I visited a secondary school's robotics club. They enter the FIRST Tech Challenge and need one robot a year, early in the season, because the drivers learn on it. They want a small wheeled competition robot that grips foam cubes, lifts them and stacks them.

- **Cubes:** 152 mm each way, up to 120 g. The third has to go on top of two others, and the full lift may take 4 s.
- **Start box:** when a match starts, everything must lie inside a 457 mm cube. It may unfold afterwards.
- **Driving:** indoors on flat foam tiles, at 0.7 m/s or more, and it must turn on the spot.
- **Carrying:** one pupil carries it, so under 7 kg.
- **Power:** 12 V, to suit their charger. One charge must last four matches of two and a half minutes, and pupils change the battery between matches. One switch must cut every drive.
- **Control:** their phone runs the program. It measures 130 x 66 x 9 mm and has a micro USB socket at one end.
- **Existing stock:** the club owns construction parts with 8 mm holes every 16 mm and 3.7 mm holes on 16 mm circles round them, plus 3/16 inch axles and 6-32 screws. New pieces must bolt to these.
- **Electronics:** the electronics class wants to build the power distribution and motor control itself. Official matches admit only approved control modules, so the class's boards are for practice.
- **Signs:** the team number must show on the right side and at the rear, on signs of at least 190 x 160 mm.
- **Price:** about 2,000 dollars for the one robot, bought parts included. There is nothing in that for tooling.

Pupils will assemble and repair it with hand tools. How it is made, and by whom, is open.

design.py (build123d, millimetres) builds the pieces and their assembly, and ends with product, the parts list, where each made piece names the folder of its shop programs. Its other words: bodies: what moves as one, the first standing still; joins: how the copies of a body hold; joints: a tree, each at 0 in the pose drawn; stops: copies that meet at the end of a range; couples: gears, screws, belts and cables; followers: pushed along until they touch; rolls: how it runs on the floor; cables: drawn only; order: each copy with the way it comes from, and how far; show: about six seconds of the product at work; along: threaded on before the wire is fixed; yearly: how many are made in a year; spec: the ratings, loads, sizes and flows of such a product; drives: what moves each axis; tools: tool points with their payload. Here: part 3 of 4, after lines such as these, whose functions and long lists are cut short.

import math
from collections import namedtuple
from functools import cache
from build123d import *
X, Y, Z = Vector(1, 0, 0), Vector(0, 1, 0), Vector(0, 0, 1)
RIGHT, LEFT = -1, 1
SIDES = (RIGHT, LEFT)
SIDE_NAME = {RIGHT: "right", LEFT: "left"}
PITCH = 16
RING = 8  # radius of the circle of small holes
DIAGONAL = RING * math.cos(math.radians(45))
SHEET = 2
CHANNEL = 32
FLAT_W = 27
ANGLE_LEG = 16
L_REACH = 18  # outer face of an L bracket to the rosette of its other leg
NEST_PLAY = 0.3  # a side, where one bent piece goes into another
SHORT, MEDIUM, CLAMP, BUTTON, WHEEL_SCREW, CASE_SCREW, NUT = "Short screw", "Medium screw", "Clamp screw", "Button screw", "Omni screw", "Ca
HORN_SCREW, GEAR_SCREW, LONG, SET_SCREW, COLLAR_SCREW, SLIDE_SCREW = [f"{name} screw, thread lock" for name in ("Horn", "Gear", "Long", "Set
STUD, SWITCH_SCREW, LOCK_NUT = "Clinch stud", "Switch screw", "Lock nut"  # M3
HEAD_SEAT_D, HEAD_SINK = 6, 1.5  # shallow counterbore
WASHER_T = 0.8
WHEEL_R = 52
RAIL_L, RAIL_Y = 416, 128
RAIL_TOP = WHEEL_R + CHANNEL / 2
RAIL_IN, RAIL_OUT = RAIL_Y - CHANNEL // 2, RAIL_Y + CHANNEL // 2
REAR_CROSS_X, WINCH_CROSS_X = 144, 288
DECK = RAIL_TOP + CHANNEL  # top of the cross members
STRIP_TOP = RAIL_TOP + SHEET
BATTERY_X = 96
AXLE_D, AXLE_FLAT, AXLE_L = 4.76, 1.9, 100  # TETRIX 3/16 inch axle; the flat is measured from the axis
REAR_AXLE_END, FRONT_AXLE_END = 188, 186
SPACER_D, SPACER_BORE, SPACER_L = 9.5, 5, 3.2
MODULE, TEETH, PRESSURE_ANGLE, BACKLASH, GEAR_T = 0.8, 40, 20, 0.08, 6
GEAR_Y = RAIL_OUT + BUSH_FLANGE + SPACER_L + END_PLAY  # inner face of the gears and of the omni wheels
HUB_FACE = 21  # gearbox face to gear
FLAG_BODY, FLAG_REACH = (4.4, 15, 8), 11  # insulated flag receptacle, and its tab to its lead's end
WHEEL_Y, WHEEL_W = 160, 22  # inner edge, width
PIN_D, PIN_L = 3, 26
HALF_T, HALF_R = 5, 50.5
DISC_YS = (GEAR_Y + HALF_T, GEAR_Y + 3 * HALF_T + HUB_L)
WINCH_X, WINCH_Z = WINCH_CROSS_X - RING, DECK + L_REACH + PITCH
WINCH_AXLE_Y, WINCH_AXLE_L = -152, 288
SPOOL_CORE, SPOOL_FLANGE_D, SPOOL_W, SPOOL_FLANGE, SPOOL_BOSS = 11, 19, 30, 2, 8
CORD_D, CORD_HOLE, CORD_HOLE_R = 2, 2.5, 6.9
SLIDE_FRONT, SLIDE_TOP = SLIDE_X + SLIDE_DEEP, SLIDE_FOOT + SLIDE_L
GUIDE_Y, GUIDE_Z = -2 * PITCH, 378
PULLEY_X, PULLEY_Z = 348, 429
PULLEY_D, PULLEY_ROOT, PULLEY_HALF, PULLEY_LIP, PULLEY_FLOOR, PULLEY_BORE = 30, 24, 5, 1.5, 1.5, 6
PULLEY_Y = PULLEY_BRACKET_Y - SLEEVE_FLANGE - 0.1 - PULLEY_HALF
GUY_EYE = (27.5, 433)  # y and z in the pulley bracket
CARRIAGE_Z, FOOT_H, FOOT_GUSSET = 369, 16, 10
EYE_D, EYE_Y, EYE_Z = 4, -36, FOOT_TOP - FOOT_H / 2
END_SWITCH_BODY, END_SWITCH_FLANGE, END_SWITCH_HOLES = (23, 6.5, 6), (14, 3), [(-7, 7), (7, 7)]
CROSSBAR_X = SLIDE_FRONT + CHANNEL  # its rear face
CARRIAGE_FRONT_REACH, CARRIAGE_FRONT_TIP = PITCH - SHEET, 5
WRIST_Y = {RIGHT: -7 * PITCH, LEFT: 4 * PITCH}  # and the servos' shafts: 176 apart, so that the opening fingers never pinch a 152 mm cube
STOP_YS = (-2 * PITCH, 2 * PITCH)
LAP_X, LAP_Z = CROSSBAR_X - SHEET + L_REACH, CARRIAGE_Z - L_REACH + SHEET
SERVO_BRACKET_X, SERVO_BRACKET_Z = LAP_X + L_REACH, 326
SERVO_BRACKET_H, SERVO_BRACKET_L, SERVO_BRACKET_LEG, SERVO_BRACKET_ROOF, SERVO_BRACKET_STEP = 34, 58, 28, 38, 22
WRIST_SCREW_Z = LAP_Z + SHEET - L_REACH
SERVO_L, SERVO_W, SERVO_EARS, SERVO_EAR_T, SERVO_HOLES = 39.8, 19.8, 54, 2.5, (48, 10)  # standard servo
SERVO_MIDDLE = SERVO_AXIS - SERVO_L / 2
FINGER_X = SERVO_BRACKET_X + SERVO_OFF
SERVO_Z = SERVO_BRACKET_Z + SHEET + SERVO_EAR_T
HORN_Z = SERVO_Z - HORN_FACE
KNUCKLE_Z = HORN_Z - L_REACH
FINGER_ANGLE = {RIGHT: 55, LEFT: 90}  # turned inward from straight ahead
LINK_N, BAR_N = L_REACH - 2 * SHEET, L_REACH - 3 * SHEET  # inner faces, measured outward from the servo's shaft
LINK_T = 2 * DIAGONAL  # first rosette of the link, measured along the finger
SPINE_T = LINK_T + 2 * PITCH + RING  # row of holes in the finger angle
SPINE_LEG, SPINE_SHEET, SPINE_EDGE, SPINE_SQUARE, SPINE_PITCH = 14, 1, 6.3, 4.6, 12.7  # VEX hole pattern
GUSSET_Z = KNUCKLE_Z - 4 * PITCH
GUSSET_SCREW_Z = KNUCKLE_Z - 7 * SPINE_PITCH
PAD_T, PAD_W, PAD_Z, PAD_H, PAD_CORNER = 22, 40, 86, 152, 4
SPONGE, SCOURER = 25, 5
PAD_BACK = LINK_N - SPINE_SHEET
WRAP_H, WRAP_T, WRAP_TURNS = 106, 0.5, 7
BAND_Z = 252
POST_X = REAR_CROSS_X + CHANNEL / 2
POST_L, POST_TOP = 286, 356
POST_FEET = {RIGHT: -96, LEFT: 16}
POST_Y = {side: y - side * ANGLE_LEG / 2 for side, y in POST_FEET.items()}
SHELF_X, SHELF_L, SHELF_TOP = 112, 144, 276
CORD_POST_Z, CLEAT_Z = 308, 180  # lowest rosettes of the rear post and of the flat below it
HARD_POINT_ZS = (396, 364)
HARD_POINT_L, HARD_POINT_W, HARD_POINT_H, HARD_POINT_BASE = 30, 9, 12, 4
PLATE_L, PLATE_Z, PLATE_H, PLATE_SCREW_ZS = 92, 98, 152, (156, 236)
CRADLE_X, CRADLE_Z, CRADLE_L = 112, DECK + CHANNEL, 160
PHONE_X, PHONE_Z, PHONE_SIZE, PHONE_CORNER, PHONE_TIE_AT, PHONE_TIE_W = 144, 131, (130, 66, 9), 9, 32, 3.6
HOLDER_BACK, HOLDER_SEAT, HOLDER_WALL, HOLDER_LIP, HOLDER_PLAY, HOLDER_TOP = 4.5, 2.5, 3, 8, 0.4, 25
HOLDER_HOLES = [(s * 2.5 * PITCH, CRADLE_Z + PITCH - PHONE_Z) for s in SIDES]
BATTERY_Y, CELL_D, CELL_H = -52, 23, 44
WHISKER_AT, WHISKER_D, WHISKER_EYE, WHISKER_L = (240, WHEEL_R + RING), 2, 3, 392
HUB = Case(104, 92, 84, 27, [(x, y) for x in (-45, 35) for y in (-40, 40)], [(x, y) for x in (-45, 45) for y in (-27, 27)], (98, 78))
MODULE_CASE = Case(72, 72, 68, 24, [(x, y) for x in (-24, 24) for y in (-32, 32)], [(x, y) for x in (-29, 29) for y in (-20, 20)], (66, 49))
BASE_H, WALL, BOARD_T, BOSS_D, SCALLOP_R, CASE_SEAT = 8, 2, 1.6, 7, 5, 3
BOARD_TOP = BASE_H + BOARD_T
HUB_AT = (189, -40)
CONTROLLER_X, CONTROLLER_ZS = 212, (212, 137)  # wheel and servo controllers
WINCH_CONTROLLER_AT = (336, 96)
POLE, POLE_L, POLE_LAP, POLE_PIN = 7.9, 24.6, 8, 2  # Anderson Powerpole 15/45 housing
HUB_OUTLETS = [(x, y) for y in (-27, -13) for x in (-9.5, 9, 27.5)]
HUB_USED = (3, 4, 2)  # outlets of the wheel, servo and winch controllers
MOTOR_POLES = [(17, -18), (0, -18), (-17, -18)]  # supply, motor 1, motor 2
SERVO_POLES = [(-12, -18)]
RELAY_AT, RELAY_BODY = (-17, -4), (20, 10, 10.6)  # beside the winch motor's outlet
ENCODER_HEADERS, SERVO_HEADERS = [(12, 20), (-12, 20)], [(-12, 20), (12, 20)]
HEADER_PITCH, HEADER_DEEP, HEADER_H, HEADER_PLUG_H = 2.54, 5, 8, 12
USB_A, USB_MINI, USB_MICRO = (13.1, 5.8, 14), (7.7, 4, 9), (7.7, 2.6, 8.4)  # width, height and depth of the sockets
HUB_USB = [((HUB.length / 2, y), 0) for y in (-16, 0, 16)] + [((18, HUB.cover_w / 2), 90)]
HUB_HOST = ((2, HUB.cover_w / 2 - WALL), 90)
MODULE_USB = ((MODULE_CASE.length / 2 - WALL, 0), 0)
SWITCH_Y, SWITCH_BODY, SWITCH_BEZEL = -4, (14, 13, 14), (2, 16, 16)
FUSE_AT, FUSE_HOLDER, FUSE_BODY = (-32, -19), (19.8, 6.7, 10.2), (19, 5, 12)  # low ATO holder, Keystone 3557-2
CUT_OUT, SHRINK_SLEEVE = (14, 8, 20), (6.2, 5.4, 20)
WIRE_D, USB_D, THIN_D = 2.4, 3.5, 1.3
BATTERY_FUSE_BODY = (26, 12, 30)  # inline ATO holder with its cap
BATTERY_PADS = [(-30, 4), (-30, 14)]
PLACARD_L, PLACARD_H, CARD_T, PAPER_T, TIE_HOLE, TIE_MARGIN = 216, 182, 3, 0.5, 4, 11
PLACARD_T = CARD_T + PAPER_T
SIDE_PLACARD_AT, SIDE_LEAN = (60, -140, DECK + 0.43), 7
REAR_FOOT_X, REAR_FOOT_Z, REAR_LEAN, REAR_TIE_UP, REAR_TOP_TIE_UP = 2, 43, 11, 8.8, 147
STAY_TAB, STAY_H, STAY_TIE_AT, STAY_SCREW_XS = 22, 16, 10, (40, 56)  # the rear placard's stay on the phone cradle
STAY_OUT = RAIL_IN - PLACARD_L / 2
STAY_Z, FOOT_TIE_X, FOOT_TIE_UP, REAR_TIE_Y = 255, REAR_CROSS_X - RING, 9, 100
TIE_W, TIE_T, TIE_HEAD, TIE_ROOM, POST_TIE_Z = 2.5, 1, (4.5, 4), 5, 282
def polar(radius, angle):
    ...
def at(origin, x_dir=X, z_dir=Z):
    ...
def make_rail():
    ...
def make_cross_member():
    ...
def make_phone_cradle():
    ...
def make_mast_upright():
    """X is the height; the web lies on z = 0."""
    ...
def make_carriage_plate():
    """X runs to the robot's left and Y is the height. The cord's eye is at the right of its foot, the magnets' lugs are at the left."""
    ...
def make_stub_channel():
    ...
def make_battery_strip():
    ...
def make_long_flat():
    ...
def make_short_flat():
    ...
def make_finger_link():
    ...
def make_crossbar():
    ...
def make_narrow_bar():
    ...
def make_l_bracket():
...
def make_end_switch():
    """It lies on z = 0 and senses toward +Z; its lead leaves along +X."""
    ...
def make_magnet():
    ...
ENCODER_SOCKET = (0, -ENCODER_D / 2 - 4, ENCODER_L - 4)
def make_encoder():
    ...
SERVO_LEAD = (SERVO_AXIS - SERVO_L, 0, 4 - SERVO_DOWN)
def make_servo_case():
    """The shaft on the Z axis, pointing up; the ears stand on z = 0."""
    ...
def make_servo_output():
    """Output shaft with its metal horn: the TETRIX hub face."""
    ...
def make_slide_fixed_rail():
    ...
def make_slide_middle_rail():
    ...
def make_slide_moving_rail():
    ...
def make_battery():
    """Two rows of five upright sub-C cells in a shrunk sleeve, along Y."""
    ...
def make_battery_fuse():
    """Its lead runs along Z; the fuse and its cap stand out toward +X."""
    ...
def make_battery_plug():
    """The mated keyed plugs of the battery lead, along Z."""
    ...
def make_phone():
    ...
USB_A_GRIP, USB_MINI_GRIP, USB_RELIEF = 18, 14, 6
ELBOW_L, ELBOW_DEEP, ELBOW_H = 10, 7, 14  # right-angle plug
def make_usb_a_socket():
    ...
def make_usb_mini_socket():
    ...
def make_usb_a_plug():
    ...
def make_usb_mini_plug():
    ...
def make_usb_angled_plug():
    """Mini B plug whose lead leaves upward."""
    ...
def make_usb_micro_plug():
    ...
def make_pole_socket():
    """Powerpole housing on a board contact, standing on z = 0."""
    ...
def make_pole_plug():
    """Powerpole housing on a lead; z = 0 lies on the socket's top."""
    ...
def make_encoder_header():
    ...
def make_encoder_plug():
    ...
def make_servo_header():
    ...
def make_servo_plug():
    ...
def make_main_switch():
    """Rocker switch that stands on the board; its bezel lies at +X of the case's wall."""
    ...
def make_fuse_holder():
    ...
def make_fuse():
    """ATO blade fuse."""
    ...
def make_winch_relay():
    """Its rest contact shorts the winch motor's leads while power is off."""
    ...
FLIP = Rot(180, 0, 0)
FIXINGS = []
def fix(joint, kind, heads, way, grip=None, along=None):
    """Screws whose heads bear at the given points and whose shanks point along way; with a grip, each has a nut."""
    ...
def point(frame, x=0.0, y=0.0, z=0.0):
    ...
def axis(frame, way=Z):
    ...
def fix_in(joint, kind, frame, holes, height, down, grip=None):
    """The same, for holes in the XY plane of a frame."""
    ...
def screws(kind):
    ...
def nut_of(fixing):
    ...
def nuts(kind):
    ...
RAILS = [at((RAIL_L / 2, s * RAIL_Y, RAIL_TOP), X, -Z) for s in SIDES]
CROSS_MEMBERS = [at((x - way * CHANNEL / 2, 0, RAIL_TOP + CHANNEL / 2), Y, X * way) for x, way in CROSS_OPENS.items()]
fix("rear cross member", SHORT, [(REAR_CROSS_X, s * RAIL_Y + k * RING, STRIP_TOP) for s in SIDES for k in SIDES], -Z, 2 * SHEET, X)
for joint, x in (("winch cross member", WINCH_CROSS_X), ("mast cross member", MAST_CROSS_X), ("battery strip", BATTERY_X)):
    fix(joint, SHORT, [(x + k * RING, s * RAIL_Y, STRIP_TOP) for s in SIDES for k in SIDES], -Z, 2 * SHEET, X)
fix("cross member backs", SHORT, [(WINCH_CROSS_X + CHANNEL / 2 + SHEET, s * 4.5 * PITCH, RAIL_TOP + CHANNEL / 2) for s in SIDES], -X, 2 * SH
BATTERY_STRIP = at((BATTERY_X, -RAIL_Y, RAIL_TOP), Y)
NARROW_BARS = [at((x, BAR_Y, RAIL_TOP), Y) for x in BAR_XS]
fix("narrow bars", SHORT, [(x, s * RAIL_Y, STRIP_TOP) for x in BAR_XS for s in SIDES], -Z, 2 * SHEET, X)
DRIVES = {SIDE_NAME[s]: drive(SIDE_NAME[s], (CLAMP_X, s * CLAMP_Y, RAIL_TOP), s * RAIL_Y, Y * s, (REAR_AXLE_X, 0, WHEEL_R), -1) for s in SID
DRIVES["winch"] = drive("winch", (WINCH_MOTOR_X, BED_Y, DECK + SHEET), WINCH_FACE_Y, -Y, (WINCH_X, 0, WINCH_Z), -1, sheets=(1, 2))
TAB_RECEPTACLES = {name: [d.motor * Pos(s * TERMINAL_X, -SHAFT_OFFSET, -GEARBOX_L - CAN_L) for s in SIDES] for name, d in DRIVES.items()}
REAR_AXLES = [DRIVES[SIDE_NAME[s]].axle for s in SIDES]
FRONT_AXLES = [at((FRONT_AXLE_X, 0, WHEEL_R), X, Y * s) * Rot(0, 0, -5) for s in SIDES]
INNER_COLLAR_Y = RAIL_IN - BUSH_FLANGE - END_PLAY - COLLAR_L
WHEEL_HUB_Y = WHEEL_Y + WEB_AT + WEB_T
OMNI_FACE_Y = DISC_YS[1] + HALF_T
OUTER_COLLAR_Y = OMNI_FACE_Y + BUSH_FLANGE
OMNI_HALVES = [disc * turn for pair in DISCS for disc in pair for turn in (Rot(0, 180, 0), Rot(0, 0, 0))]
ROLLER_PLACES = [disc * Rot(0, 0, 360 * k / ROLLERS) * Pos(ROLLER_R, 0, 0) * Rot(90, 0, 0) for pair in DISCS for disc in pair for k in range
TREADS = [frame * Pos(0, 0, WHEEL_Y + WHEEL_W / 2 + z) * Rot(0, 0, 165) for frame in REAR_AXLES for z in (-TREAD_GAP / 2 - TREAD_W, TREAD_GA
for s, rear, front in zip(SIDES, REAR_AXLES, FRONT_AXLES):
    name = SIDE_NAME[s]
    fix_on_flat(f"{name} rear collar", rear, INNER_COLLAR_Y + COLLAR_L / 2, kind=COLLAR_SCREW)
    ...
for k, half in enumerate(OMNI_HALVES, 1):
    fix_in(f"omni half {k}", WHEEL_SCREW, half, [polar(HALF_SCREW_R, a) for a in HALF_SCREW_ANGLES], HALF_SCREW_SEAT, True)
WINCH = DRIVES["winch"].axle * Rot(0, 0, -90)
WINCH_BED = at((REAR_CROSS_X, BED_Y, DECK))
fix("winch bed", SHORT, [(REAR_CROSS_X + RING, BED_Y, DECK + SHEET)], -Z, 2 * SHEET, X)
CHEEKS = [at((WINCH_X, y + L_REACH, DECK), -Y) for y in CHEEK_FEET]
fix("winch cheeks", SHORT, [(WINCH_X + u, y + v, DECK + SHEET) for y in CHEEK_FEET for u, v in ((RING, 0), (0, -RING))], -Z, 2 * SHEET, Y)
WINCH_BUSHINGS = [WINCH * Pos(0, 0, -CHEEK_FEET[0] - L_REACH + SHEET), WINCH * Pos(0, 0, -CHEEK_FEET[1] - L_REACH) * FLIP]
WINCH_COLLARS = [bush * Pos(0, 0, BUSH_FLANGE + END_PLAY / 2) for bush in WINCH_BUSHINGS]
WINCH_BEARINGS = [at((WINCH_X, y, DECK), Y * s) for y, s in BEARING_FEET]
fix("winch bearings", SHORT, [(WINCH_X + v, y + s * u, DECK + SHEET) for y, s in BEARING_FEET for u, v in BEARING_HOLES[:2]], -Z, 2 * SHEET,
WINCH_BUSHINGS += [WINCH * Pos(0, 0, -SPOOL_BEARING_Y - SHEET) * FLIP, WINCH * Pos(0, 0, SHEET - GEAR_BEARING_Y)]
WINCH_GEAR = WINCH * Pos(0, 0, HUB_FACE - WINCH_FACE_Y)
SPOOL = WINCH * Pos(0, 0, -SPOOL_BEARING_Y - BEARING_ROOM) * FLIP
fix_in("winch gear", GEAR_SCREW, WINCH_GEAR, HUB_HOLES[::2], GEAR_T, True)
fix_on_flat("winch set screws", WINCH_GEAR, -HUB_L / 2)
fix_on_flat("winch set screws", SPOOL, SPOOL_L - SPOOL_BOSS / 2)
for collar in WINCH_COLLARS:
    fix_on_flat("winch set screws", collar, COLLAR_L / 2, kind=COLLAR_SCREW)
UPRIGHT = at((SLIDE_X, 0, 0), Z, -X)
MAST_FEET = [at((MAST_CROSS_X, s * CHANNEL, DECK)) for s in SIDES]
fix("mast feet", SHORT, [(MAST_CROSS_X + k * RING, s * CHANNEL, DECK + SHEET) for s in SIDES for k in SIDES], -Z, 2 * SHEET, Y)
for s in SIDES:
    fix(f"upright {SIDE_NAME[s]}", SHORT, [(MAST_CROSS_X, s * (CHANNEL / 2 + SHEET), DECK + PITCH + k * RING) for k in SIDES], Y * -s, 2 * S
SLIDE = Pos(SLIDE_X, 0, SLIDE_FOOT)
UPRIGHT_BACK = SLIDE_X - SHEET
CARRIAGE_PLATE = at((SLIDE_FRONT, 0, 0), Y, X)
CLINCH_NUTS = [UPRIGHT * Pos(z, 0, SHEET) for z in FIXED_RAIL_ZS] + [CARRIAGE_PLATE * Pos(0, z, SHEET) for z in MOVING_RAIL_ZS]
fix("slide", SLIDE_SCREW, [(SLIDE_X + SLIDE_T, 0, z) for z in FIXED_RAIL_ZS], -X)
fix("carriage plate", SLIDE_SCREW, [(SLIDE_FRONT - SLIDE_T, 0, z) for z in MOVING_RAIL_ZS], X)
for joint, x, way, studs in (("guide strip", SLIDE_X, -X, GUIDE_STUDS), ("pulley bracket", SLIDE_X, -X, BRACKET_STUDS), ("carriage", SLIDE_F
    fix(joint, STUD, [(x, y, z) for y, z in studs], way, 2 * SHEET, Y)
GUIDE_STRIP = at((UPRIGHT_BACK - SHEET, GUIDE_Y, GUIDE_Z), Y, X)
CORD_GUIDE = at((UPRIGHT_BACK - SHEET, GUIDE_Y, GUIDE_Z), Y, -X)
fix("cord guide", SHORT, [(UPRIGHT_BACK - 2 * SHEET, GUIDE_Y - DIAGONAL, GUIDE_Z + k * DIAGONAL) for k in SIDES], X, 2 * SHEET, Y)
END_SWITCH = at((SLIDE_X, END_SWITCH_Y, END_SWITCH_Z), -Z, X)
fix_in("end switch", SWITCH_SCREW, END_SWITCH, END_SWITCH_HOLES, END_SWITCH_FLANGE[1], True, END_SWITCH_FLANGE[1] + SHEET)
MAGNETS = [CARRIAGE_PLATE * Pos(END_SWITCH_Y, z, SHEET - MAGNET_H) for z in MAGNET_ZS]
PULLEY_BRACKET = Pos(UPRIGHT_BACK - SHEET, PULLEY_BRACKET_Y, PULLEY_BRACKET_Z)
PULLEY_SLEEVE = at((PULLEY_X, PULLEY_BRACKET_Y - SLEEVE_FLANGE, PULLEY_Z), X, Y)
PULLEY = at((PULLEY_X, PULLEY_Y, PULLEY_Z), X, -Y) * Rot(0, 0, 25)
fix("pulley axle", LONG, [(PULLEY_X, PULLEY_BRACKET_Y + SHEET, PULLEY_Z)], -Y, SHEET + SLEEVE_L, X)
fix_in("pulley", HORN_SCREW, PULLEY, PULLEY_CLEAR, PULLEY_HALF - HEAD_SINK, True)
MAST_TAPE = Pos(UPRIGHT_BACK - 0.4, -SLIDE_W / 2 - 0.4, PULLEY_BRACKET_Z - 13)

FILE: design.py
# Carriage and crossbar
CARRIAGE = at((SLIDE_FRONT + SHEET, 0, CARRIAGE_Z), Y, X)
CARRIAGE_FRONT = at((CROSSBAR_X, 0, CARRIAGE_Z), Y, -X)
for s, joint in zip(SIDES, ("carriage floor", "carriage roof")):
    fix(joint, BUTTON, [(CROSSBAR_X - CARRIAGE_FRONT_REACH, k * RING, CARRIAGE_Z + s * CHANNEL / 2) for k in SIDES], Z * -s, 2 * SHEET + NEST_PLAY, Y)
CROSSBAR = at((CROSSBAR_X, 0, CARRIAGE_Z), Y, X)
fix("crossbar", SHORT, [(CROSSBAR_X + SHEET, k * RING, CARRIAGE_Z) for k in SIDES], -X, 2 * SHEET, Z)
CUBE_STOPS = [at((CROSSBAR_X + SHEET, y, CARRIAGE_Z + L_REACH), X, -Z) for y in STOP_YS]
fix("top brackets", SHORT, [(CROSSBAR_X + 2 * SHEET, y + k * RING, CARRIAGE_Z) for y in STOP_YS for k in SIDES], -X, 2 * SHEET, Z)
HANGERS = [at((CROSSBAR_X - SHEET, WRIST_Y[s], CARRIAGE_Z - L_REACH)) for s in SIDES]
fix("hangers", MEDIUM, [(CROSSBAR_X - SHEET, WRIST_Y[s] + k * RING, CARRIAGE_Z) for s in SIDES for k in SIDES], X, 2 * SHEET, Z)
WRISTS = [at((SERVO_BRACKET_X, WRIST_Y[s], LAP_Z + SHEET), -X, -Z) for s in SIDES]
fix("wrists", MEDIUM, [(LAP_X, WRIST_Y[s] + k * RING, LAP_Z - SHEET) for s in SIDES for k in SIDES], Z, 2 * SHEET, X)
SERVO_Y = {s: WRIST_Y[s] - s * SERVO_MIDDLE for s in SIDES}  # the middle of each case
SERVO_BRACKETS = [at((SERVO_BRACKET_X, SERVO_Y[s], SERVO_BRACKET_Z + SERVO_BRACKET_H / 2), Y, X) for s in SIDES]
fix("servo brackets", SHORT, [(SERVO_BRACKET_X - SHEET, WRIST_Y[s] + k * RING, WRIST_SCREW_Z) for s in SIDES for k in SIDES], X, 2 * SHEET, Y)
SERVOS = [at((FINGER_X, WRIST_Y[s], SERVO_Z), Y * -s, -Z) for s in SIDES]
fix("servos", BUTTON, [(FINGER_X + k * SERVO_HOLES[1] / 2, SERVO_Y[s] + k * s * SERVO_HOLES[0] / 2, SERVO_BRACKET_Z) for s in SIDES for k in SIDES], Z, SHEET + SERVO_EAR_T, X)

# Fingers: each is laid out along its own direction and outward from it
Finger = namedtuple("Finger", "along out horn knuckle bar link gusset spine sponge scourer wrap band")


def finger(side):
    name, (u, v) = SIDE_NAME[side], polar(1, FINGER_ANGLE[side])
    along, out = Vector(u, -side * v), Vector(v, side * u)
    normal = along.cross(Z)

    def spot(t, n, z):
        return Vector(FINGER_X, WRIST_Y[side], z) + along * t + out * n

    def plate(t, n, z, thick):
        return at(spot(t, n + (thick if side == LEFT else 0), z), along, normal)

    fix(f"{name} horn", HORN_SCREW, [spot(k * DIAGONAL, k * DIAGONAL, HORN_Z - SHEET) for k in SIDES], Z)
    fix(f"{name} knuckle", MEDIUM, [spot(DIAGONAL, L_REACH, KNUCKLE_Z + k * DIAGONAL) for k in SIDES], -out, 3 * SHEET, along)
    fix(f"{name} gusset", SHORT, [spot(t, LINK_N + SHEET, GUSSET_Z + z) for t, z in GUSSET_HOLES[:2]], -out, 2 * SHEET, along)
    fix(f"{name} finger angle", SHORT, [spot(SPINE_T, LINK_N + SHEET, z) for z in (KNUCKLE_Z, GUSSET_SCREW_Z)], -out, SHEET + SPINE_SHEET, Z)
    return Finger(along, out, at(spot(0, 0, SERVO_Z), along, -Z), at(spot(0, L_REACH, HORN_Z), -out, -Z), at(spot(0, BAR_N, KNUCKLE_Z), -Z, out),
                  at(spot(LINK_T, LINK_N, KNUCKLE_Z), along, out), plate(0, LINK_N, GUSSET_Z, SHEET), at(spot(SPINE_CORNER, PAD_BACK, KNUCKLE_Z), along * side),
                  plate(PAD_T, PAD_BACK - SCOURER - SPONGE, PAD_Z, SPONGE), plate(PAD_T, PAD_BACK - SCOURER, PAD_Z, SCOURER),
                  at(spot(0, 0, PAD_Z + 1 + WRAP_H / 2), along, along.cross(out)), at(spot(SPINE_CORNER, PAD_BACK, BAND_Z), -along, out.cross(along)))


FINGERS = [finger(s) for s in SIDES]

# Posts, shelves and phone
POST_FOOT_PLACES = [at((REAR_CROSS_X, POST_FEET[s], DECK), Y) for s in SIDES]
fix("post feet", SHORT, [(REAR_CROSS_X, POST_FEET[s] + k * RING, DECK + SHEET) for s in SIDES for k in SIDES], -Z, 2 * SHEET, Y)
POSTS = [at((POST_X, POST_Y[RIGHT], STRIP_TOP), -Y), at((POST_X, POST_Y[LEFT], STRIP_TOP))]
fix("posts", SHORT, [(POST_X + SHEET, POST_FEET[s], DECK + PITCH + k * RING) for s in SIDES for k in SIDES], -X, 2 * SHEET, Y)
SHELVES = [at((SHELF_X, POST_Y[RIGHT], SHELF_TOP), -Z, X), at((SHELF_X + SHELF_L, POST_Y[LEFT], SHELF_TOP), -Z, -X)]
for s in SIDES:
    fix(f"{SIDE_NAME[s]} shelf", SHORT, [(POST_X + ANGLE_LEG / 2, POST_Y[s] + s * SHEET, SHELF_TOP - ANGLE_LEG / 2)], Y * -s, 2 * SHEET, X)
CORD_POST, CLEAT = [at((POST_X - SHEET, POST_FEET[LEFT], z), Z, X) for z in (CORD_POST_Z, CLEAT_Z)]
fix("cord post", SHORT, [(POST_X - SHEET, POST_FEET[LEFT], z) for z in (POST_TOP - RING, POST_TOP - RING - PITCH, CLEAT_Z + RING, CLEAT_Z + 4 * PITCH - RING)], X, 2 * SHEET, Z)
HARD_POINTS = [at((POST_X - SHEET, POST_FEET[LEFT], z), way, -X) for z, way in zip(HARD_POINT_ZS, (Z, Y))]
fix("hard points", BUTTON, [(POST_X - SHEET - HARD_POINT_BASE, POST_FEET[LEFT], z) for z in HARD_POINT_ZS], X, HARD_POINT_BASE + SHEET, Y)
CONTROLLER_PLATE = at((POST_X, POST_Y[RIGHT] + SHEET, PLATE_Z), X, -Y)
fix("controller plate", SHORT, [(POST_X + ANGLE_LEG / 2, POST_Y[RIGHT] - SHEET, z) for z in PLATE_SCREW_ZS], Y, 2 * SHEET, Z)
CRADLE_FOOT = at((REAR_CROSS_X, RAIL_IN, DECK + CHANNEL / 2), X, Y)
CRADLE = Pos(CRADLE_X, RAIL_Y, CRADLE_Z)
for joint, z in (("cradle foot", DECK), ("cradle", CRADLE_Z)):
    fix(joint, SHORT, [(REAR_CROSS_X + k * RING, RAIL_Y, z + SHEET) for k in SIDES], -Z, 2 * SHEET, Y)
PHONE_HOLDER = at((PHONE_X, RAIL_OUT, PHONE_Z), -X, Y)
fix_in("phone holder", BUTTON, PHONE_HOLDER, HOLDER_HOLES, HOLDER_SEAT, True, HOLDER_SEAT + SHEET)
PHONE = PHONE_HOLDER * Pos(0, 0, HOLDER_BACK + PHONE_SIZE[2] / 2)
PHONE_TIES = [at((PHONE_X + s * PHONE_TIE_AT, RAIL_IN, CRADLE_Z), Z, -X) for s in SIDES]
BATTERY = Pos(BATTERY_X, BATTERY_Y, STRIP_TOP)
BATTERY_TIES = [at((BATTERY_X - FLAT_W / 2, BATTERY_Y + s * CELL_D, RAIL_TOP), X, -Y) for s in SIDES]
BATTERY_LEAD = (6, 5 * CELL_D / 2 - 6, CELL_H)
BATTERY_FUSE = BATTERY * Pos(-BATTERY_LEAD[0], BATTERY_LEAD[1], CELL_H + 10) * Rot(0, 0, 90)
BATTERY_PLUG = at((138, -22, 222), Y)
WHISKER = at((WHISKER_AT[0], RAIL_OUT + WHISKER_D / 2, WHISKER_AT[1]), X, -Y)
WHISKER_WASHER = WHISKER * Pos(0, 0, -WHISKER_D / 2 - WASHER_T)

fix_in("whisker", BUTTON, WHISKER_WASHER, [(0, 0)], 0, False, WASHER_T + WHISKER_D + SHEET)
WHISKER_TIP = WHISKER * Pos(WHISKER_EYE, WHISKER_L - 9, 0) * Rot(90, 0, 0)

# Electronics
POWER_HUB = Pos(*HUB_AT, SHELF_TOP)
WHEEL_CONTROLLER, SERVO_CONTROLLER = [at((CONTROLLER_X, POST_Y[RIGHT] + SHEET, z), -X, Y) for z in CONTROLLER_ZS]
WINCH_CONTROLLER = at((*WINCH_CONTROLLER_AT, DECK), -X)
CONTROLLERS = [WHEEL_CONTROLLER, SERVO_CONTROLLER, WINCH_CONTROLLER]
fix_in("hub case", CASE_SCREW, POWER_HUB, HUB.screws, CASE_SEAT, False)
fix_in("hub", MEDIUM, POWER_HUB, HUB.fixings, BASE_H - HEAD_SINK, True, BASE_H - HEAD_SINK + SHEET)
for name, frame, holes in zip(("wheel", "servo", "winch"), CONTROLLERS, (MODULE_CASE.fixings[::3], MODULE_CASE.fixings[::3], MODULE_CASE.fixings[2:])):
    fix_in(f"{name} controller case", CASE_SCREW, frame, MODULE_CASE.screws, CASE_SEAT, False)
    fix_in(f"{name} controller", MEDIUM, frame, holes, BASE_H - HEAD_SINK, True, BASE_H - HEAD_SINK + SHEET)


def on_board(frame, place, lift=0.0, heading=0.0):
    return frame * Pos(*place, BOARD_TOP + lift) * Rot(0, 0, heading)


# Powerpole pairs: the hub's six, then those of the wheel, servo and winch controllers
POLE_PAIRS = [on_board(frame, place) for frame, places in zip([POWER_HUB, *CONTROLLERS], (HUB_OUTLETS, MOTOR_POLES, SERVO_POLES, MOTOR_POLES)) for place in places]
PLUGGED = [*HUB_USED, 6, 7, 8, 9, 10, 12]
RED, BLACK = Pos(-POLE / 2, 0, 0), Pos(POLE / 2, 0, 0)
ENCODER_SOCKETS = [on_board(frame, place) for frame in (WHEEL_CONTROLLER, WINCH_CONTROLLER) for place in ENCODER_HEADERS]
ENCODER_PLUGS = [ENCODER_SOCKETS[k] for k in (0, 1, 3, 2)]  # right, left and winch encoders; end switch
SERVO_SOCKETS = [on_board(SERVO_CONTROLLER, place) for place in SERVO_HEADERS]
USB_A_SOCKETS = [on_board(POWER_HUB, mouth, USB_A[1] / 2, heading) for mouth, heading in HUB_USB]
USB_A_PLUGS = [USB_A_SOCKETS[k] for k in (3, 0, 1)]
USB_MINI_SOCKETS = [on_board(frame, mouth, USB_MINI[1] / 2, heading) for frame, (mouth, heading) in [(POWER_HUB, HUB_HOST)] + [(c, MODULE_USB) for c in CONTROLLERS]]
PHONE_PLUG = PHONE * Pos(PHONE_SIZE[0] / 2, 0, 0)
MAIN_SWITCH = on_board(POWER_HUB, (-HUB.length / 2, SWITCH_Y), heading=180)
FUSE_HOLDER_PLACE, FUSE = on_board(POWER_HUB, FUSE_AT), on_board(POWER_HUB, FUSE_AT, FUSE_HOLDER[2])
WINCH_RELAY = on_board(WINCH_CONTROLLER, RELAY_AT)

# Placards: the side one stands on the cross member, the rear one is tied to both rails at its foot and to a stay at its top
SIDE_PLACARD = Pos(*SIDE_PLACARD_AT) * Rot(90 + SIDE_LEAN, 0, 0)
REAR_PLACARD = at((REAR_FOOT_X, PLACARD_L / 2, REAR_FOOT_Z), -Y, -X) * Rot(-REAR_LEAN, 0, 0)
PLACARD_STAY = REAR_PLACARD * at((-STAY_OUT, REAR_TOP_TIE_UP, 0), X, Y)
fix("placard stay", SHORT, [(x, RAIL_IN - SHEET, CRADLE_Z + PITCH) for x in STAY_SCREW_XS], Y, 2 * SHEET, X)
TOP_TIE = PLACARD_STAY * Pos(0, -PLACARD_T, 0)
EDGE_TIES = [frame * Pos(*hole) * Rot(0, 0, heading) * at((TIE_MARGIN, 0, 0), Z, -Y)
             for frame, ties in ((SIDE_PLACARD, SIDE_EDGE_TIES), (REAR_PLACARD, REAR_EDGE_TIES)) for hole, heading in ties]
FOOT_TIE = at((FOOT_TIE_X, -RAIL_OUT, DECK - SHEET), Y, X)
STAY_TIE = Pos(POST_X, STAY_FRONT, STAY_Z)
REAR_TIES = [at((REAR_TIE_X, s * (REAR_TIE_Y + TIE_T / 2), WHEEL_R), Y * s, Z * -s) for s in SIDES]
POST_TIE = Pos(POST_X - TIE_ROOM, POST_Y[RIGHT] - ANGLE_LEG, POST_TIE_Z)
SHELF_TIE = at((SHELF_X, POST_Y[RIGHT] + ANGLE_LEG / 2, SHELF_TOP), X, Y)
GUIDE_TIE = at((UPRIGHT_BACK - SHEET, -GUIDE_Y, GUIDE_Z - RING - TIE_T / 2), -Z, -Y)
LEAD_TIE = at((WINCH_CROSS_X, RAIL_OUT - RING + TIE_T / 2, DECK - SHEET), Y, X)


def on_lead(place, way):
    """The frame of a sleeve through which a lead runs along Z."""
    return at(place, Y.cross(Vector(way)), way)


SERVO_LEAD_JOINTS = [at((374, -28, 228), X), at((373, 42, 286), X)]
SERVO_LOOP_TAPE = on_lead((364, 46, 198), (-1, 0, 2))
CUT_OUTS = [on_lead((176, -24, 216), (-3, -1, 3)), on_lead((204, -12, 223), (-1, 0, 1)), on_lead((328, 140, 132), (-2, 0, -5))]
LEAD_SLEEVES = [on_lead((98, -96, 250), (-3, -1, -1)), on_lead((48, -117, 187), (-1, -1, -6)), on_lead((118, -27, 247), (-3, 2, -3))]
USB_TAG = at((284, -56, 261), X)


# ---------------------------------------------------------------- cables
# Supply rails
#   12 V, 3 Ah, 20 A: battery > inline fuse > battery plug > main switch > 20 A fuse > the hub's six Powerpole outlets. The switch cuts all drives.
#   5 V, 3 A: the hub's converter > USB hub chip and the four USB ports, fused at 0.5 A each.
#   5 V and 3.3 V, 0.2 A: each motor controller's regulators, from its 12 V > encoders and processor.
#   6 V, 3 A: the servo controller's converter > the two servos, 1.2 A each at stall, and its 3.3 V regulator.
# Loads, each with its driver and its cable
#   right and left drive motors, 12 V, 1.4 A rated, 4.6 A at stall: bridges 1 and 2 (35 A transistors) of the wheel controller, twisted 1.3 mm2 pairs
#   winch motor, the same: bridge 2 of the winch controller, 1.3 mm2 pair; the controller holds it to 1.4 A, and a relay shorts its leads while power is off
#   each motor's red core has a resettable fuse that holds 1.6 A and opens on a stall in about 20 s; both cores end in insulated receptacles
#   three encoders, 5 V: each on the input that has its bridge's number, four-core leads
#   the lift's end switch, 5 V, 10 mA, open collector: line A of the winch controller's input 1, pulled up there, three-core lead. It comes on 5 mm before either stop:
#     at the top it stops the motor; where it goes off at the bottom the cord is taut, and the encoder is zeroed there
#   two servos: outputs 1 and 2 of the servo controller, three-core leads that hang in a loop beside the mast
#   phone: host port of the hub, OTG lead, which makes the phone the host; each controller: one 1.3 mm2 pair and one USB lead from the hub
#   the controllers' processors are loaded through those USB sockets, by the loader in their ROM, with the cases shut
FRAME, LIFTED, HALF_LIFTED = "frame", "carriage", "middle rail"


def cable(d, finish, stops):
    """stops: (body, point, direction); a direction of None follows the neighbouring points."""
    through = []
    for k, (body, place, way) in enumerate(stops):
        if way is None:
            before, after = place - stops[max(k - 1, 0)][1], stops[min(k + 1, len(stops) - 1)][1] - place
            way = sum((v.normalized() for v in (before, after) if v.length), Vector())
        through.append([body, [round(c, 2) for c in place], [round(c, 3) for c in way.normalized()]])
    return {"d": d, "finish": finish, "through": through}


def via(*places, body=FRAME):
    return [(body, Vector(p[:3]), Vector(p[3]) if len(p) > 3 else None) for p in places]


def leaves(frame, x=0.0, y=0.0, z=0.0, way=Z, body=FRAME):
    return (body, point(frame, x, y, z), axis(frame, way))


def enters(frame, x=0.0, y=0.0, z=0.0, way=Z, body=FRAME):
    return (body, point(frame, x, y, z), -axis(frame, way))


def inside(sleeve, low, high, y=0.0, body=FRAME):
    return [leaves(sleeve, 0, y, z, body=body) for z in (low, high)]


def cores(d, finishes, starts, route, ends, spread, twist=0):
    """Wires side by side along one route; twist turns them about each other by so many degrees from point to point."""
    middle = cable(d, "", [starts[0], *route, ends[0]])["through"][1:-1]
    sides, side = [], Vector(spread)
    for _, _, way in middle:
        way = Vector(way)
        side = (side - way * side.dot(way)).normalized().rotate(Axis((0, 0, 0), way), twist)
        sides.append(side)
    return [cable(d, finish, [start, *[(body, Vector(place) + side * d * (k - (len(finishes) - 1) / 2), Vector(way)) for (body, place, way), side in zip(middle, sides)], end])
            for k, (finish, start, end) in enumerate(zip(finishes, starts, ends))]


PLUG_TOP = 2 * POLE_L - POLE_LAP - 4
RED_BLACK = ("#b01c30 plastic", "black plastic")


def pole_ends(end, pair):
    return [end(POLE_PAIRS[pair] * pole, z=PLUG_TOP) for pole in (RED, BLACK)]


def terminals(name):
    return [enters(flag, 0, -FLAG_REACH / 2, -FLAG_BODY[2] / 2, -Y) for flag in TAB_RECEPTACLES[name]]


def motor_lead(pair, before, cut_out, after, name, spread, twist=0):
    """The black core runs through the cut-out's sleeve; the red one is parted there and ends on the fuse's two legs."""
    red, black = cores(WIRE_D, RED_BLACK, pole_ends(leaves, pair), before + inside(cut_out, -CUT_OUT[2] / 2, CUT_OUT[2] / 2) + after, terminals(name), spread, twist)
    parted = len(before) + 2
    return [{**red, "through": red["through"][:parted]}, {**red, "through": red["through"][parted:]}, black]


def sleeved(k):
    return inside(LEAD_SLEEVES[k], 0, SHRINK_SLEEVE[2])


def encoder_lead(plug, route, name, finishes):
    offsets = [(k - 1.5) * THIN_D for k in range(4)]
    return cores(THIN_D, ("#d06a20 plastic", *finishes, "#5a3820 plastic"), [leaves(ENCODER_PLUGS[plug], u, 0, HEADER_H + HEADER_PLUG_H) for u in offsets], route,
                 [enters(DRIVES[name].motor, u, *ENCODER_SOCKET[1:], -Y) for u in offsets], X)


def usb_lead(start, grip, route, end):
    return [cable(USB_D, "white plastic", [leaves(start, grip + USB_RELIEF, way=X), *route, enters(end, USB_MINI_GRIP + USB_RELIEF, way=X)])]


def servo_lead(k, route):
    offsets = (-THIN_D, 0, THIN_D)
    return cores(THIN_D, ("black plastic", "#c0281e plastic", "#e8b820 plastic"), [leaves(SERVOS[k], SERVO_LEAD[0] - 1.5, u, SERVO_LEAD[2], -X, LIFTED) for u in offsets],
                 route, [enters(SERVO_SOCKETS[k], u, 0, HEADER_H + HEADER_PLUG_H) for u in offsets], X)


def over_tie(radius):
    """The hairpin in which a servo lead lies in the tie on the guide strip."""
    y, z = -GUIDE_Y, GUIDE_Z - FLAT_W / 2 - TIE_ROOM - 4.5
    return (TIED_X, y + radius, z, Z), (TIED_X, y, z + radius, -Y), (TIED_X, y - radius, z, -Z)


TIED_X, GUIDE_X = UPRIGHT_BACK + 0.1, UPRIGHT_BACK - SHEET - PITCH
CORD_R, WOUND_R = (PULLEY_ROOT + CORD_D) / 2, (SPOOL_CORE + CORD_D) / 2
CORD_END = point(CARRIAGE_PLATE, EYE_Y, EYE_Z)
LEAD_Y, LEAD_Z = RAIL_OUT - RING / 2, DECK + WIRE_D / 2 + 0.15  # the winch motor's leads under their tie
KNOT_AND_DEAD_TURNS = [enters(SPOOL, -CORD_HOLE_R, 0, SPOOL_L, body="winch"), enters(SPOOL, -CORD_HOLE_R, 0, SPOOL_L - SPOOL_BOSS, body="winch")] + [
    leaves(SPOOL * Rot(0, 0, 270 + 90 * k), WOUND_R, 0, SPOOL_L - SPOOL_BOSS - 2 * CORD_D - k * (CORD_D + 0.2) / 4, Y, "winch") for k in range(10)]
CABLES = [
    # hoist cord, slack at the bottom stop: spool > guide > pulley > anchor
    cable(CORD_D, "white plastic", KNOT_AND_DEAD_TURNS + via((297, -44, 131), (303, -72, 115), (320, -80, 116), (343, -78, 129), (355, -68, 150), (345, -56, 180),
                                       (330, -46, 220), (319, -36, 300), (GUIDE_X, GUIDE_Y, GUIDE_Z - 18, Z), (GUIDE_X, GUIDE_Y, GUIDE_Z + 16, Z),
                                       (PULLEY_X - CORD_R * 0.87, PULLEY_Y, PULLEY_Z + CORD_R * 0.5, (0.5, 0, 0.87)), (PULLEY_X, PULLEY_Y, PULLEY_Z + CORD_R, X), (PULLEY_X + CORD_R, PULLEY_Y, PULLEY_Z, -Z))
          + via((*(CORD_END + (7, 0, 6)), -Z), (*(CORD_END + X), -X), (*(CORD_END - X * 6), -X), body=LIFTED)),
    # its stopper knot behind the eye
    cable(3 * CORD_D, "white plastic", via(tuple(CORD_END - X * 0.1), tuple(CORD_END - X * 6), body=LIFTED)),
    # twine that seizes the cord's end
    cable(3, "#58c070 plastic", via((355, -38, 93), (357, -38, 82), (361, -38, 74), (367, -38, 72), body=LIFTED)),
    # guy line: eye at the mast top > rear post > knot in the left post
    cable(CORD_D, "white plastic", via((UPRIGHT_BACK, *GUY_EYE, -X), (POST_X - SHEET, POST_FEET[LEFT], CORD_POST_Z + 8 * PITCH + RING, -X))),
    cable(CORD_D, "white plastic", via((POST_X, POST_FEET[LEFT] + RING, CORD_POST_Z + 8 * PITCH, (1, 0.3, -0.5)), (166, 30, 415), (163, 32, 300), (167, 24, 215), (POST_X + ANGLE_LEG / 2, POST_Y[LEFT], CLEAT_Z + RING, -Y))),
    # battery > fuse in the red lead > battery plug > hub
    *[cable(WIRE_D, finish, [leaves(BATTERY, s * BATTERY_LEAD[0], *BATTERY_LEAD[1:]), *route, enters(BATTERY_PLUG, s * 3, 0, -20, -Z)])
      for finish, s, route in zip(RED_BLACK, SIDES, ([leaves(BATTERY_FUSE), leaves(BATTERY_FUSE, z=BATTERY_FUSE_BODY[2])], via((112, -5, 150), (130, -14, 180))))],
    *[cable(WIRE_D, finish, [leaves(BATTERY_PLUG, s * 3, 0, -20), leaves(BATTERY_PLUG, s * 3, 0, 24), leaves(POWER_HUB, *pad, -1), leaves(POWER_HUB, *pad, BASE_H)])
      for finish, s, pad in zip(RED_BLACK, SIDES, BATTERY_PADS)],
    # hub > wheel, servo and winch controllers
    *cores(WIRE_D, RED_BLACK, pole_ends(leaves, 3), via((187, -60, 348), (190, -78, 372), (176, -104, 374), (152, -112, 345), (152, -102, 310), (157.5, -96, 290, -Z), (157.5, -96, 274, -Z), (148, -94, 240),
                                                        (128, -60, 205), (150, -10, 196), (198, -8, 197)), pole_ends(enters, 6), X),
    *cores(WIRE_D, RED_BLACK, pole_ends(leaves, 4), via((190, -46, 345), (162, -46, 354), (146, -64, 354), (160, -80, 350), (192, -88, 346), (213, -100, 330), (209, -111, 308), (184, -113, 302), (174, -118, 284), (188, -112, 256),
                                                        (225, -104, 205), (260, -92, 165), (264, -50, 160), (248, -12, 135), (222, -10, 123)), pole_ends(enters, 9), X),
    *cores(WIRE_D, RED_BLACK, pole_ends(leaves, 2), via((228, -75, 338), (243, -90, 322), (248, -94, 292), (250, -95, 262), (264, -70, 236), (266, 0, 215), (280, 70, 190), (322, 106, 172)), pole_ends(enters, 10), X),
    # controllers > cut-outs > motors
    *motor_lead(7, via((200, -20, 198)), CUT_OUTS[0], via((156, -40, 236), (136, -56, 250), (114, -66, 244), (102, -64, 218), (96, -56, 188), (88, -46, 158), (70, -42, 136), (48, -44, 122)),
                "right", X, 90),
    *motor_lead(8, via((224, -16, 202)), CUT_OUTS[1],
                via((182, -22, 243), (160, -44, 252), (128, -44, 258), (100, -34, 257), (78, -20, 246), (66, -6, 222), (62, 2, 192), (58, 12, 162), (50, 30, 138), (43, 42, 120)), "left", X, 90),
    *motor_lead(12, via((351, 123, 168), (341, 138, 160)), CUT_OUTS[2], via((314, LEAD_Y, 106), (WINCH_CROSS_X + 6, LEAD_Y, LEAD_Z, -X), (WINCH_X - RING, LEAD_Y, LEAD_Z, -X)), "winch", Y),
    # encoders
    *encoder_lead(0, via((190, -44, 238), (160, -64, 246), (124, -84, 252)) + sleeved(0) + via((58, -111, 218)) + sleeved(1) + via((43, -127, 146), (52, -134, 120)), "right", ("#e8c820 plastic", "#3060b0 plastic")),
    *encoder_lead(1, via((214, -40, 242), (170, -30, 256), (136, -32, 254)) + sleeved(2) + via((94, 2, 208), (78, 60, 150), (62, 112, 124), (46, 132, 120)), "left", ("#e8c820 plastic", "#3060b0 plastic")),
    *encoder_lead(2, via((362, 78, 146), (377, 84, 182), (368, 86, 222), (338, 86, 238), (310, 80, 210), (306, 62, 165), (296, 53, 120), (268, 53, 108)), "winch", ("white plastic", "#3060b0 plastic")),
    # end switch > winch controller: 5 V, line A and ground
    *cores(THIN_D, ("#c0281e plastic", "white plastic", "black plastic"), [leaves(END_SWITCH, END_SWITCH_BODY[0] / 2, 0, 3 + k * THIN_D, X) for k in (-1, 0, 1)],
           via((341, 28, 372), (341, 28, 340), (336, 32, 260), (328, 50, 190), (324, 72, 152)), [enters(ENCODER_PLUGS[3], u * THIN_D, 0, HEADER_H + HEADER_PLUG_H) for u in (-1.5, -0.5, 1.5)], X),
    # USB: hub > wheel, servo and winch controllers, and the phone
    *usb_lead(USB_A_PLUGS[0], USB_A_GRIP, via((206, 44, 304), (194, 32, 334), (176, -10, 328), (148, -62, 316), (134, -94, 298), (134, -100, 262), (130, -88, 228)), USB_MINI_SOCKETS[1]),
    *usb_lead(USB_A_PLUGS[1], USB_A_GRIP, via((284, -56, 274, -Z), (284, -56, 248, -Z), (268, -44, 215), (240, -2, 176), (180, -14, 168), (136, -48, 156), (134, -70, 142)), USB_MINI_SOCKETS[2]),
    cable(USB_D, "white plastic", [leaves(USB_A_PLUGS[2], USB_A_GRIP + USB_RELIEF, way=X), *via((290, -30, 276), (298, 0, 244), (298, 55, 210), (296, 90, 172)),
                                   enters(USB_MINI_SOCKETS[3], ELBOW_L - ELBOW_DEEP / 2, 0, ELBOW_H + USB_RELIEF)]),
    *usb_lead(USB_MINI_SOCKETS[0], USB_MINI_GRIP, via((182, 44, 282), (140, 66, 254), (80, 110, 208), (46, 150, 178), (36, 153, 148)), PHONE_PLUG),
    # servos > loop beside the mast > tie on the guide strip > servo controller
    *servo_lead(0, via((420, -158, 364), (396, -150, 372), (375, -132, 372), (369, -100, 360), (370, -66, 326), (372, -36, 276), (374, -28, 250, -Z), (374, -28, 206, -Z), body=LIFTED)
                + via((377, -6, 180), (377, 32, 176), body=HALF_LIFTED) + inside(SERVO_LOOP_TAPE, -13, 13, -0.8, HALF_LIFTED)
                + via((TIED_X, 44, 310, Z), *over_tie(6), (320, 30, 270), (280, 14, 212), (246, -20, 170), (226, -36, 158))),
    *servo_lead(1, via((420, 112, 358), (396, 98, 346), (378, 58, 326), (373, 42, 308, -Z), (373, 42, 264, -Z), body=LIFTED)
                + via((384, 50, 200), (379, 49, 177), body=HALF_LIFTED) + inside(SERVO_LOOP_TAPE, -13, 13, 0.8, HALF_LIFTED)
                + via((TIED_X, 48, 310, Z), *over_tie(7.6), (316, 36, 262), (276, 18, 202), (222, -14, 164), (202, -34, 157))),
]


if __name__ == "__main__":
    assembly = Compound(children=[
        *[place * make_rail() for place in RAILS],  # Rail
        *[place * make_cross_member() for place in CROSS_MEMBERS],  # Cross member
        BATTERY_STRIP * make_battery_strip(),  # Battery strip-1
        *[place * make_narrow_bar() for place in NARROW_BARS],  # Narrow bar
        *[place * make_stub_channel() for place in (*POST_FOOT_PLACES, CRADLE_FOOT, CARRIAGE)],  # Stub channel
        *[d.clamp * make_motor_clamp() for d in DRIVES.values()],  # Motor clamp
        *[d.motor * make_gearmotor() for d in DRIVES.values()],  # Gearmotor
        *[d.motor * make_encoder() for d in DRIVES.values()],  # Encoder
        *[d.shaft * make_gearmotor_shaft() for d in DRIVES.values()],  # Gearmotor shaft
        *[place * make_tab_receptacle() for pair in TAB_RECEPTACLES.values() for place in pair],  # Tab receptacle
        *[place * make_motor_cut_out() for place in CUT_OUTS],  # Motor cut-out
        *[d.shaft * Pos(0, 0, HUB_FACE) * FLIP * make_motor_hub() for d in DRIVES.values()],  # Motor hub
        *[d.shaft * Pos(0, 0, HUB_FACE) * make_gear() for d in DRIVES.values()],  # Gear
        *[place * make_gear() for place in (*[frame * Pos(0, 0, GEAR_Y) for frame in REAR_AXLES], WINCH_GEAR)],  # Gear
        *[frame * Pos(0, 0, REAR_AXLE_END - AXLE_L) * make_wheel_axle() for frame in REAR_AXLES],  # Wheel axle
        *[frame * Pos(0, 0, FRONT_AXLE_END - AXLE_L) * make_wheel_axle() for frame in FRONT_AXLES],  # Wheel axle
        *[frame * wall * make_bushing() for frame in REAR_AXLES + FRONT_AXLES for wall in (Pos(0, 0, RAIL_OUT), Pos(0, 0, RAIL_IN) * FLIP)],  # Bushing
        *[place * make_bushing() for place in (*[frame * Pos(0, 0, OMNI_FACE_Y) for frame in FRONT_AXLES], *WINCH_BUSHINGS)],  # Bushing
        *[frame * Pos(0, 0, GEAR_Y - SPACER_L) * make_axle_spacer() for frame in REAR_AXLES + FRONT_AXLES],  # Axle spacer
        *[frame * Pos(0, 0, INNER_COLLAR_Y) * make_collar() for frame in REAR_AXLES + FRONT_AXLES],  # Collar
        *[place * make_collar() for place in (*[frame * Pos(0, 0, OUTER_COLLAR_Y) for frame in FRONT_AXLES], *WINCH_COLLARS)],  # Collar
        *[frame * Pos(0, 0, GEAR_Y + GEAR_T) * make_axle_hub() for frame in REAR_AXLES],  # Axle hub
        *[frame * Pos(0, 0, DISC_YS[0] + HALF_T) * make_axle_hub() for frame in FRONT_AXLES],  # Axle hub
        WINCH_GEAR * FLIP * make_axle_hub(),  # Axle hub-5
        *[frame * Pos(0, 0, WHEEL_HUB_Y) * make_wheel_hub() for frame in REAR_AXLES],  # Wheel hub
        *[frame * Pos(0, 0, WHEEL_Y) * make_wheel_centre() for frame in REAR_AXLES],  # Wheel centre
        *[frame * Pos(0, 0, WHEEL_Y) * make_tyre() for frame in REAR_AXLES],  # Tyre
        *[place * make_tread_strip() for place in TREADS],  # Tread strip
        *[place * make_omni_half() for place in OMNI_HALVES],  # Omni wheel half
        *[place * make_roller() for place in ROLLER_PLACES],  # Omni roller
        *[place * make_roller_core() for place in ROLLER_PLACES],  # Roller core
        *[place * Pos(0, 0, -PIN_L / 2) * make_roller_pin() for place in ROLLER_PLACES],  # Roller pin
        *[place * make_winch_cheek() for place in CHEEKS],  # Winch cheek
        *[place * make_winch_bearing() for place in WINCH_BEARINGS],  # Winch bearing
        WINCH * Pos(0, 0, -WINCH_AXLE_Y - WINCH_AXLE_L) * make_winch_axle(),  # Winch axle-1
        SPOOL * make_winch_spool(),  # Winch spool-1
        *[place * make_long_flat() for place in (WINCH_BED, CORD_POST)],  # Long flat
        *[f.bar * make_long_flat() for f in FINGERS],  # Long flat
        *[place * make_short_flat() for place in (GUIDE_STRIP, CLEAT)],  # Short flat
        UPRIGHT * make_mast_upright(),  # Mast upright-1
        *[place * make_mast_foot() for place in MAST_FEET],  # Mast foot
        SLIDE * make_slide_fixed_rail(),  # Slide fixed rail-1
        SLIDE * make_slide_middle_rail(),  # Slide middle rail-1
        SLIDE * make_slide_moving_rail(),  # Slide moving rail-1
        CARRIAGE_PLATE * make_carriage_plate(),  # Carriage plate-1
        *[place * make_magnet() for place in MAGNETS],  # Magnet
        END_SWITCH * make_end_switch(),  # End switch-1
        CORD_GUIDE * make_inside_c_bracket(),  # Inside C bracket-1
        CARRIAGE_FRONT * make_carriage_front(),  # Carriage front-1
        PULLEY_BRACKET * make_pulley_bracket(),  # Pulley bracket-1
        PULLEY_SLEEVE * make_pulley_sleeve(),  # Pulley sleeve-1
        *[place * make_pulley_half() for place in (PULLEY, PULLEY * FLIP)],  # Pulley half
        MAST_TAPE * make_mast_tape(),  # Mast tape-1
        CROSSBAR * make_crossbar(),  # Crossbar-1
        *[place * make_l_bracket() for place in (*CUBE_STOPS, *HANGERS, *WRISTS, *[f.knuckle for f in FINGERS])],  # L bracket
        *[place * make_servo_bracket() for place in SERVO_BRACKETS],  # Servo bracket
        *[place * make_servo_case() for place in SERVOS],  # Servo case
        *[f.horn * make_servo_output() for f in FINGERS],  # Servo output
        *[f.link * make_finger_link() for f in FINGERS],  # Finger link
        *[f.gusset * make_finger_gusset() for f in FINGERS],  # Finger gusset
        FINGERS[0].spine * make_right_finger_angle(),  # Right finger angle-1
        FINGERS[1].spine * make_left_finger_angle(),  # Left finger angle-1
        *[f.sponge * make_pad_sponge() for f in FINGERS],  # Finger sponge
        *[f.scourer * make_pad_scourer() for f in FINGERS],  # Finger scourer
        *[f.wrap * make_pad_wrap() for f in FINGERS],  # Finger wrap
        *[f.band * make_rubber_band() for f in FINGERS],  # Rubber band
        *[place * make_post() for place in POSTS],  # Post
        *[place * make_shelf() for place in SHELVES],  # Shelf
        *[place * make_hard_point() for place in HARD_POINTS],  # Hard point

        CONTROLLER_PLATE * make_controller_plate(),  # Controller plate-1
        CRADLE * make_phone_cradle(),  # Phone cradle-1
        PHONE_HOLDER * make_phone_holder(),  # Phone holder-1
        PHONE * make_phone(),  # Phone-1
        BATTERY * make_battery(),  # Battery-1
        BATTERY_FUSE * make_battery_fuse(),  # Battery fuse-1
        BATTERY_PLUG * make_battery_plug(),  # Battery plug-1
        WHISKER * make_whisker(),  # Whisker-1
        WHISKER_WASHER * make_washer(),  # Washer-1
        WHISKER_TIP * make_whisker_tip(),  # Whisker tip-1
        POWER_HUB * make_hub_base(),  # Power hub base-1
        POWER_HUB * Pos(0, 0, BASE_H) * make_hub_board(),  # Power hub board-1
        POWER_HUB * make_hub_cover(),  # Power hub cover-1
        MAIN_SWITCH * make_main_switch(),  # Main switch-1
        FUSE_HOLDER_PLACE * make_fuse_holder(),  # Fuse holder-1
        FUSE * make_fuse(),  # Fuse-1
        WINCH_RELAY * make_winch_relay(),  # Winch relay-1
        *[place * make_controller_base() for place in CONTROLLERS],  # Controller base
        *[place * Pos(0, 0, BASE_H) * make_motor_controller_board() for place in CONTROLLERS[::2]],  # Motor controller board
        *[place * make_motor_controller_cover() for place in CONTROLLERS[::2]],  # Motor controller cover
        SERVO_CONTROLLER * Pos(0, 0, BASE_H) * make_servo_controller_board(),  # Servo controller board-1
        SERVO_CONTROLLER * make_servo_controller_cover(),  # Servo controller cover-1
        *[pair * RED * make_pole_socket() for pair in POLE_PAIRS],  # Red socket
        *[pair * BLACK * make_pole_socket() for pair in POLE_PAIRS],  # Black socket
        *[POLE_PAIRS[k] * RED * Pos(0, 0, POLE_L) * make_pole_plug() for k in PLUGGED],  # Red plug
        *[POLE_PAIRS[k] * BLACK * Pos(0, 0, POLE_L) * make_pole_plug() for k in PLUGGED],  # Black plug
        *[place * make_encoder_header() for place in ENCODER_SOCKETS],  # Encoder header
        *[place * make_encoder_plug() for place in ENCODER_PLUGS],  # Encoder plug
        *[place * make_servo_header() for place in SERVO_SOCKETS],  # Servo header
        *[place * make_servo_plug() for place in SERVO_SOCKETS],  # Servo plug
        *[place * make_usb_a_socket() for place in USB_A_SOCKETS],  # USB A socket
        *[place * make_usb_a_plug() for place in USB_A_PLUGS],  # USB A plug
        *[place * make_usb_mini_socket() for place in USB_MINI_SOCKETS],  # USB mini socket
        *[place * make_usb_mini_plug() for place in USB_MINI_SOCKETS[:3]],  # USB mini plug
        USB_MINI_SOCKETS[3] * make_usb_angled_plug(),  # USB angled plug-1
        PHONE_PLUG * make_usb_micro_plug(),  # USB micro plug-1
        *[place * make_servo_lead_joint() for place in SERVO_LEAD_JOINTS],  # Servo lead tape
        SERVO_LOOP_TAPE * make_servo_loop_tape(),  # Servo loop tape-1
        *[place * make_lead_sleeve() for place in LEAD_SLEEVES],  # Lead sleeve
        USB_TAG * make_usb_lead_tag(),  # USB lead tape-1
        SIDE_PLACARD * make_side_placard_card(),  # Side placard card-1
        SIDE_PLACARD * Pos(0, 0, CARD_T) * make_side_placard_sheet(),  # Side placard sheet-1
        REAR_PLACARD * make_rear_placard_card(),  # Rear placard card-1
        REAR_PLACARD * Pos(0, 0, CARD_T) * make_rear_placard_sheet(),  # Rear placard sheet-1
        PLACARD_STAY * make_placard_stay(),  # Placard stay-1
        TOP_TIE * make_top_tie(),  # Top tie-1
        *[place * make_edge_tie() for place in EDGE_TIES],  # Edge tie
        FOOT_TIE * make_foot_tie(),  # Foot tie-1
        STAY_TIE * make_stay_tie(),  # Stay tie-1
        *[place * make_rear_tie() for place in REAR_TIES],  # Rear tie
        POST_TIE * make_post_tie(),  # Post tie-1
        SHELF_TIE * make_shelf_tie(),  # Shelf tie-1
        GUIDE_TIE * make_guide_tie(),  # Guide tie-1
        LEAD_TIE * make_lead_tie(),  # Lead tie-1
        *[place * make_battery_tie() for place in BATTERY_TIES],  # Battery tie
        *[place * make_phone_tie() for place in PHONE_TIES],  # Phone tie
        *[place * make_short_screw() for place in screws(SHORT)],  # Short screw
        *[place * make_medium_screw() for place in screws(MEDIUM)],  # Medium screw
        *[place * make_long_screw() for place in screws(LONG)],  # Long screw, thread lock
        *[place * make_horn_screw() for place in screws(HORN_SCREW)],  # Horn screw, thread lock
        *[place * make_gear_screw() for place in screws(GEAR_SCREW)],  # Gear screw, thread lock
        *[place * make_clamp_screw() for place in screws(CLAMP)],  # Clamp screw
        *[place * make_button_screw() for place in screws(BUTTON)],  # Button screw
        *[place * make_omni_screw() for place in screws(WHEEL_SCREW)],  # Omni screw
        *[place * make_case_screw() for place in screws(CASE_SCREW)],  # Case screw
        *[place * make_set_screw() for place in screws(SET_SCREW)],  # Set screw, thread lock
        *[place * make_collar_screw() for place in screws(COLLAR_SCREW)],  # Collar screw, thread lock
        *[place * make_slide_screw() for place in screws(SLIDE_SCREW)],  # Slide screw, thread lock
        *[place * make_switch_screw() for place in screws(SWITCH_SCREW)],  # Switch screw
        *[place * FLIP * make_clinch_stud() for place in screws(STUD)],  # Clinch stud
        *[place * make_clinch_nut() for place in CLINCH_NUTS],  # Clinch nut
        *[place * make_lock_nut() for place in nuts(LOCK_NUT)],  # Lock nut
        *[place * make_kep_nut() for place in nuts(NUT)],  # Kep nut
    ])


# ---------------------------------------------------------------- the product

def copies(piece, *numbers):
    return [f"{piece}-{n}" for n in numbers]


def screw_names(*joints):
    return [f"{f.kind}-{sum(g.kind == f.kind for g in FIXINGS[:k + 1])}" for k, f in enumerate(FIXINGS) if f.joint in joints]


def nut_names(*joints):
    return [f"{nut_of(f)}-{sum(nut_of(g) == nut_of(f) for g in FIXINGS[:k + 1])}" for k, f in enumerate(FIXINGS) if f.grip and f.joint in joints]
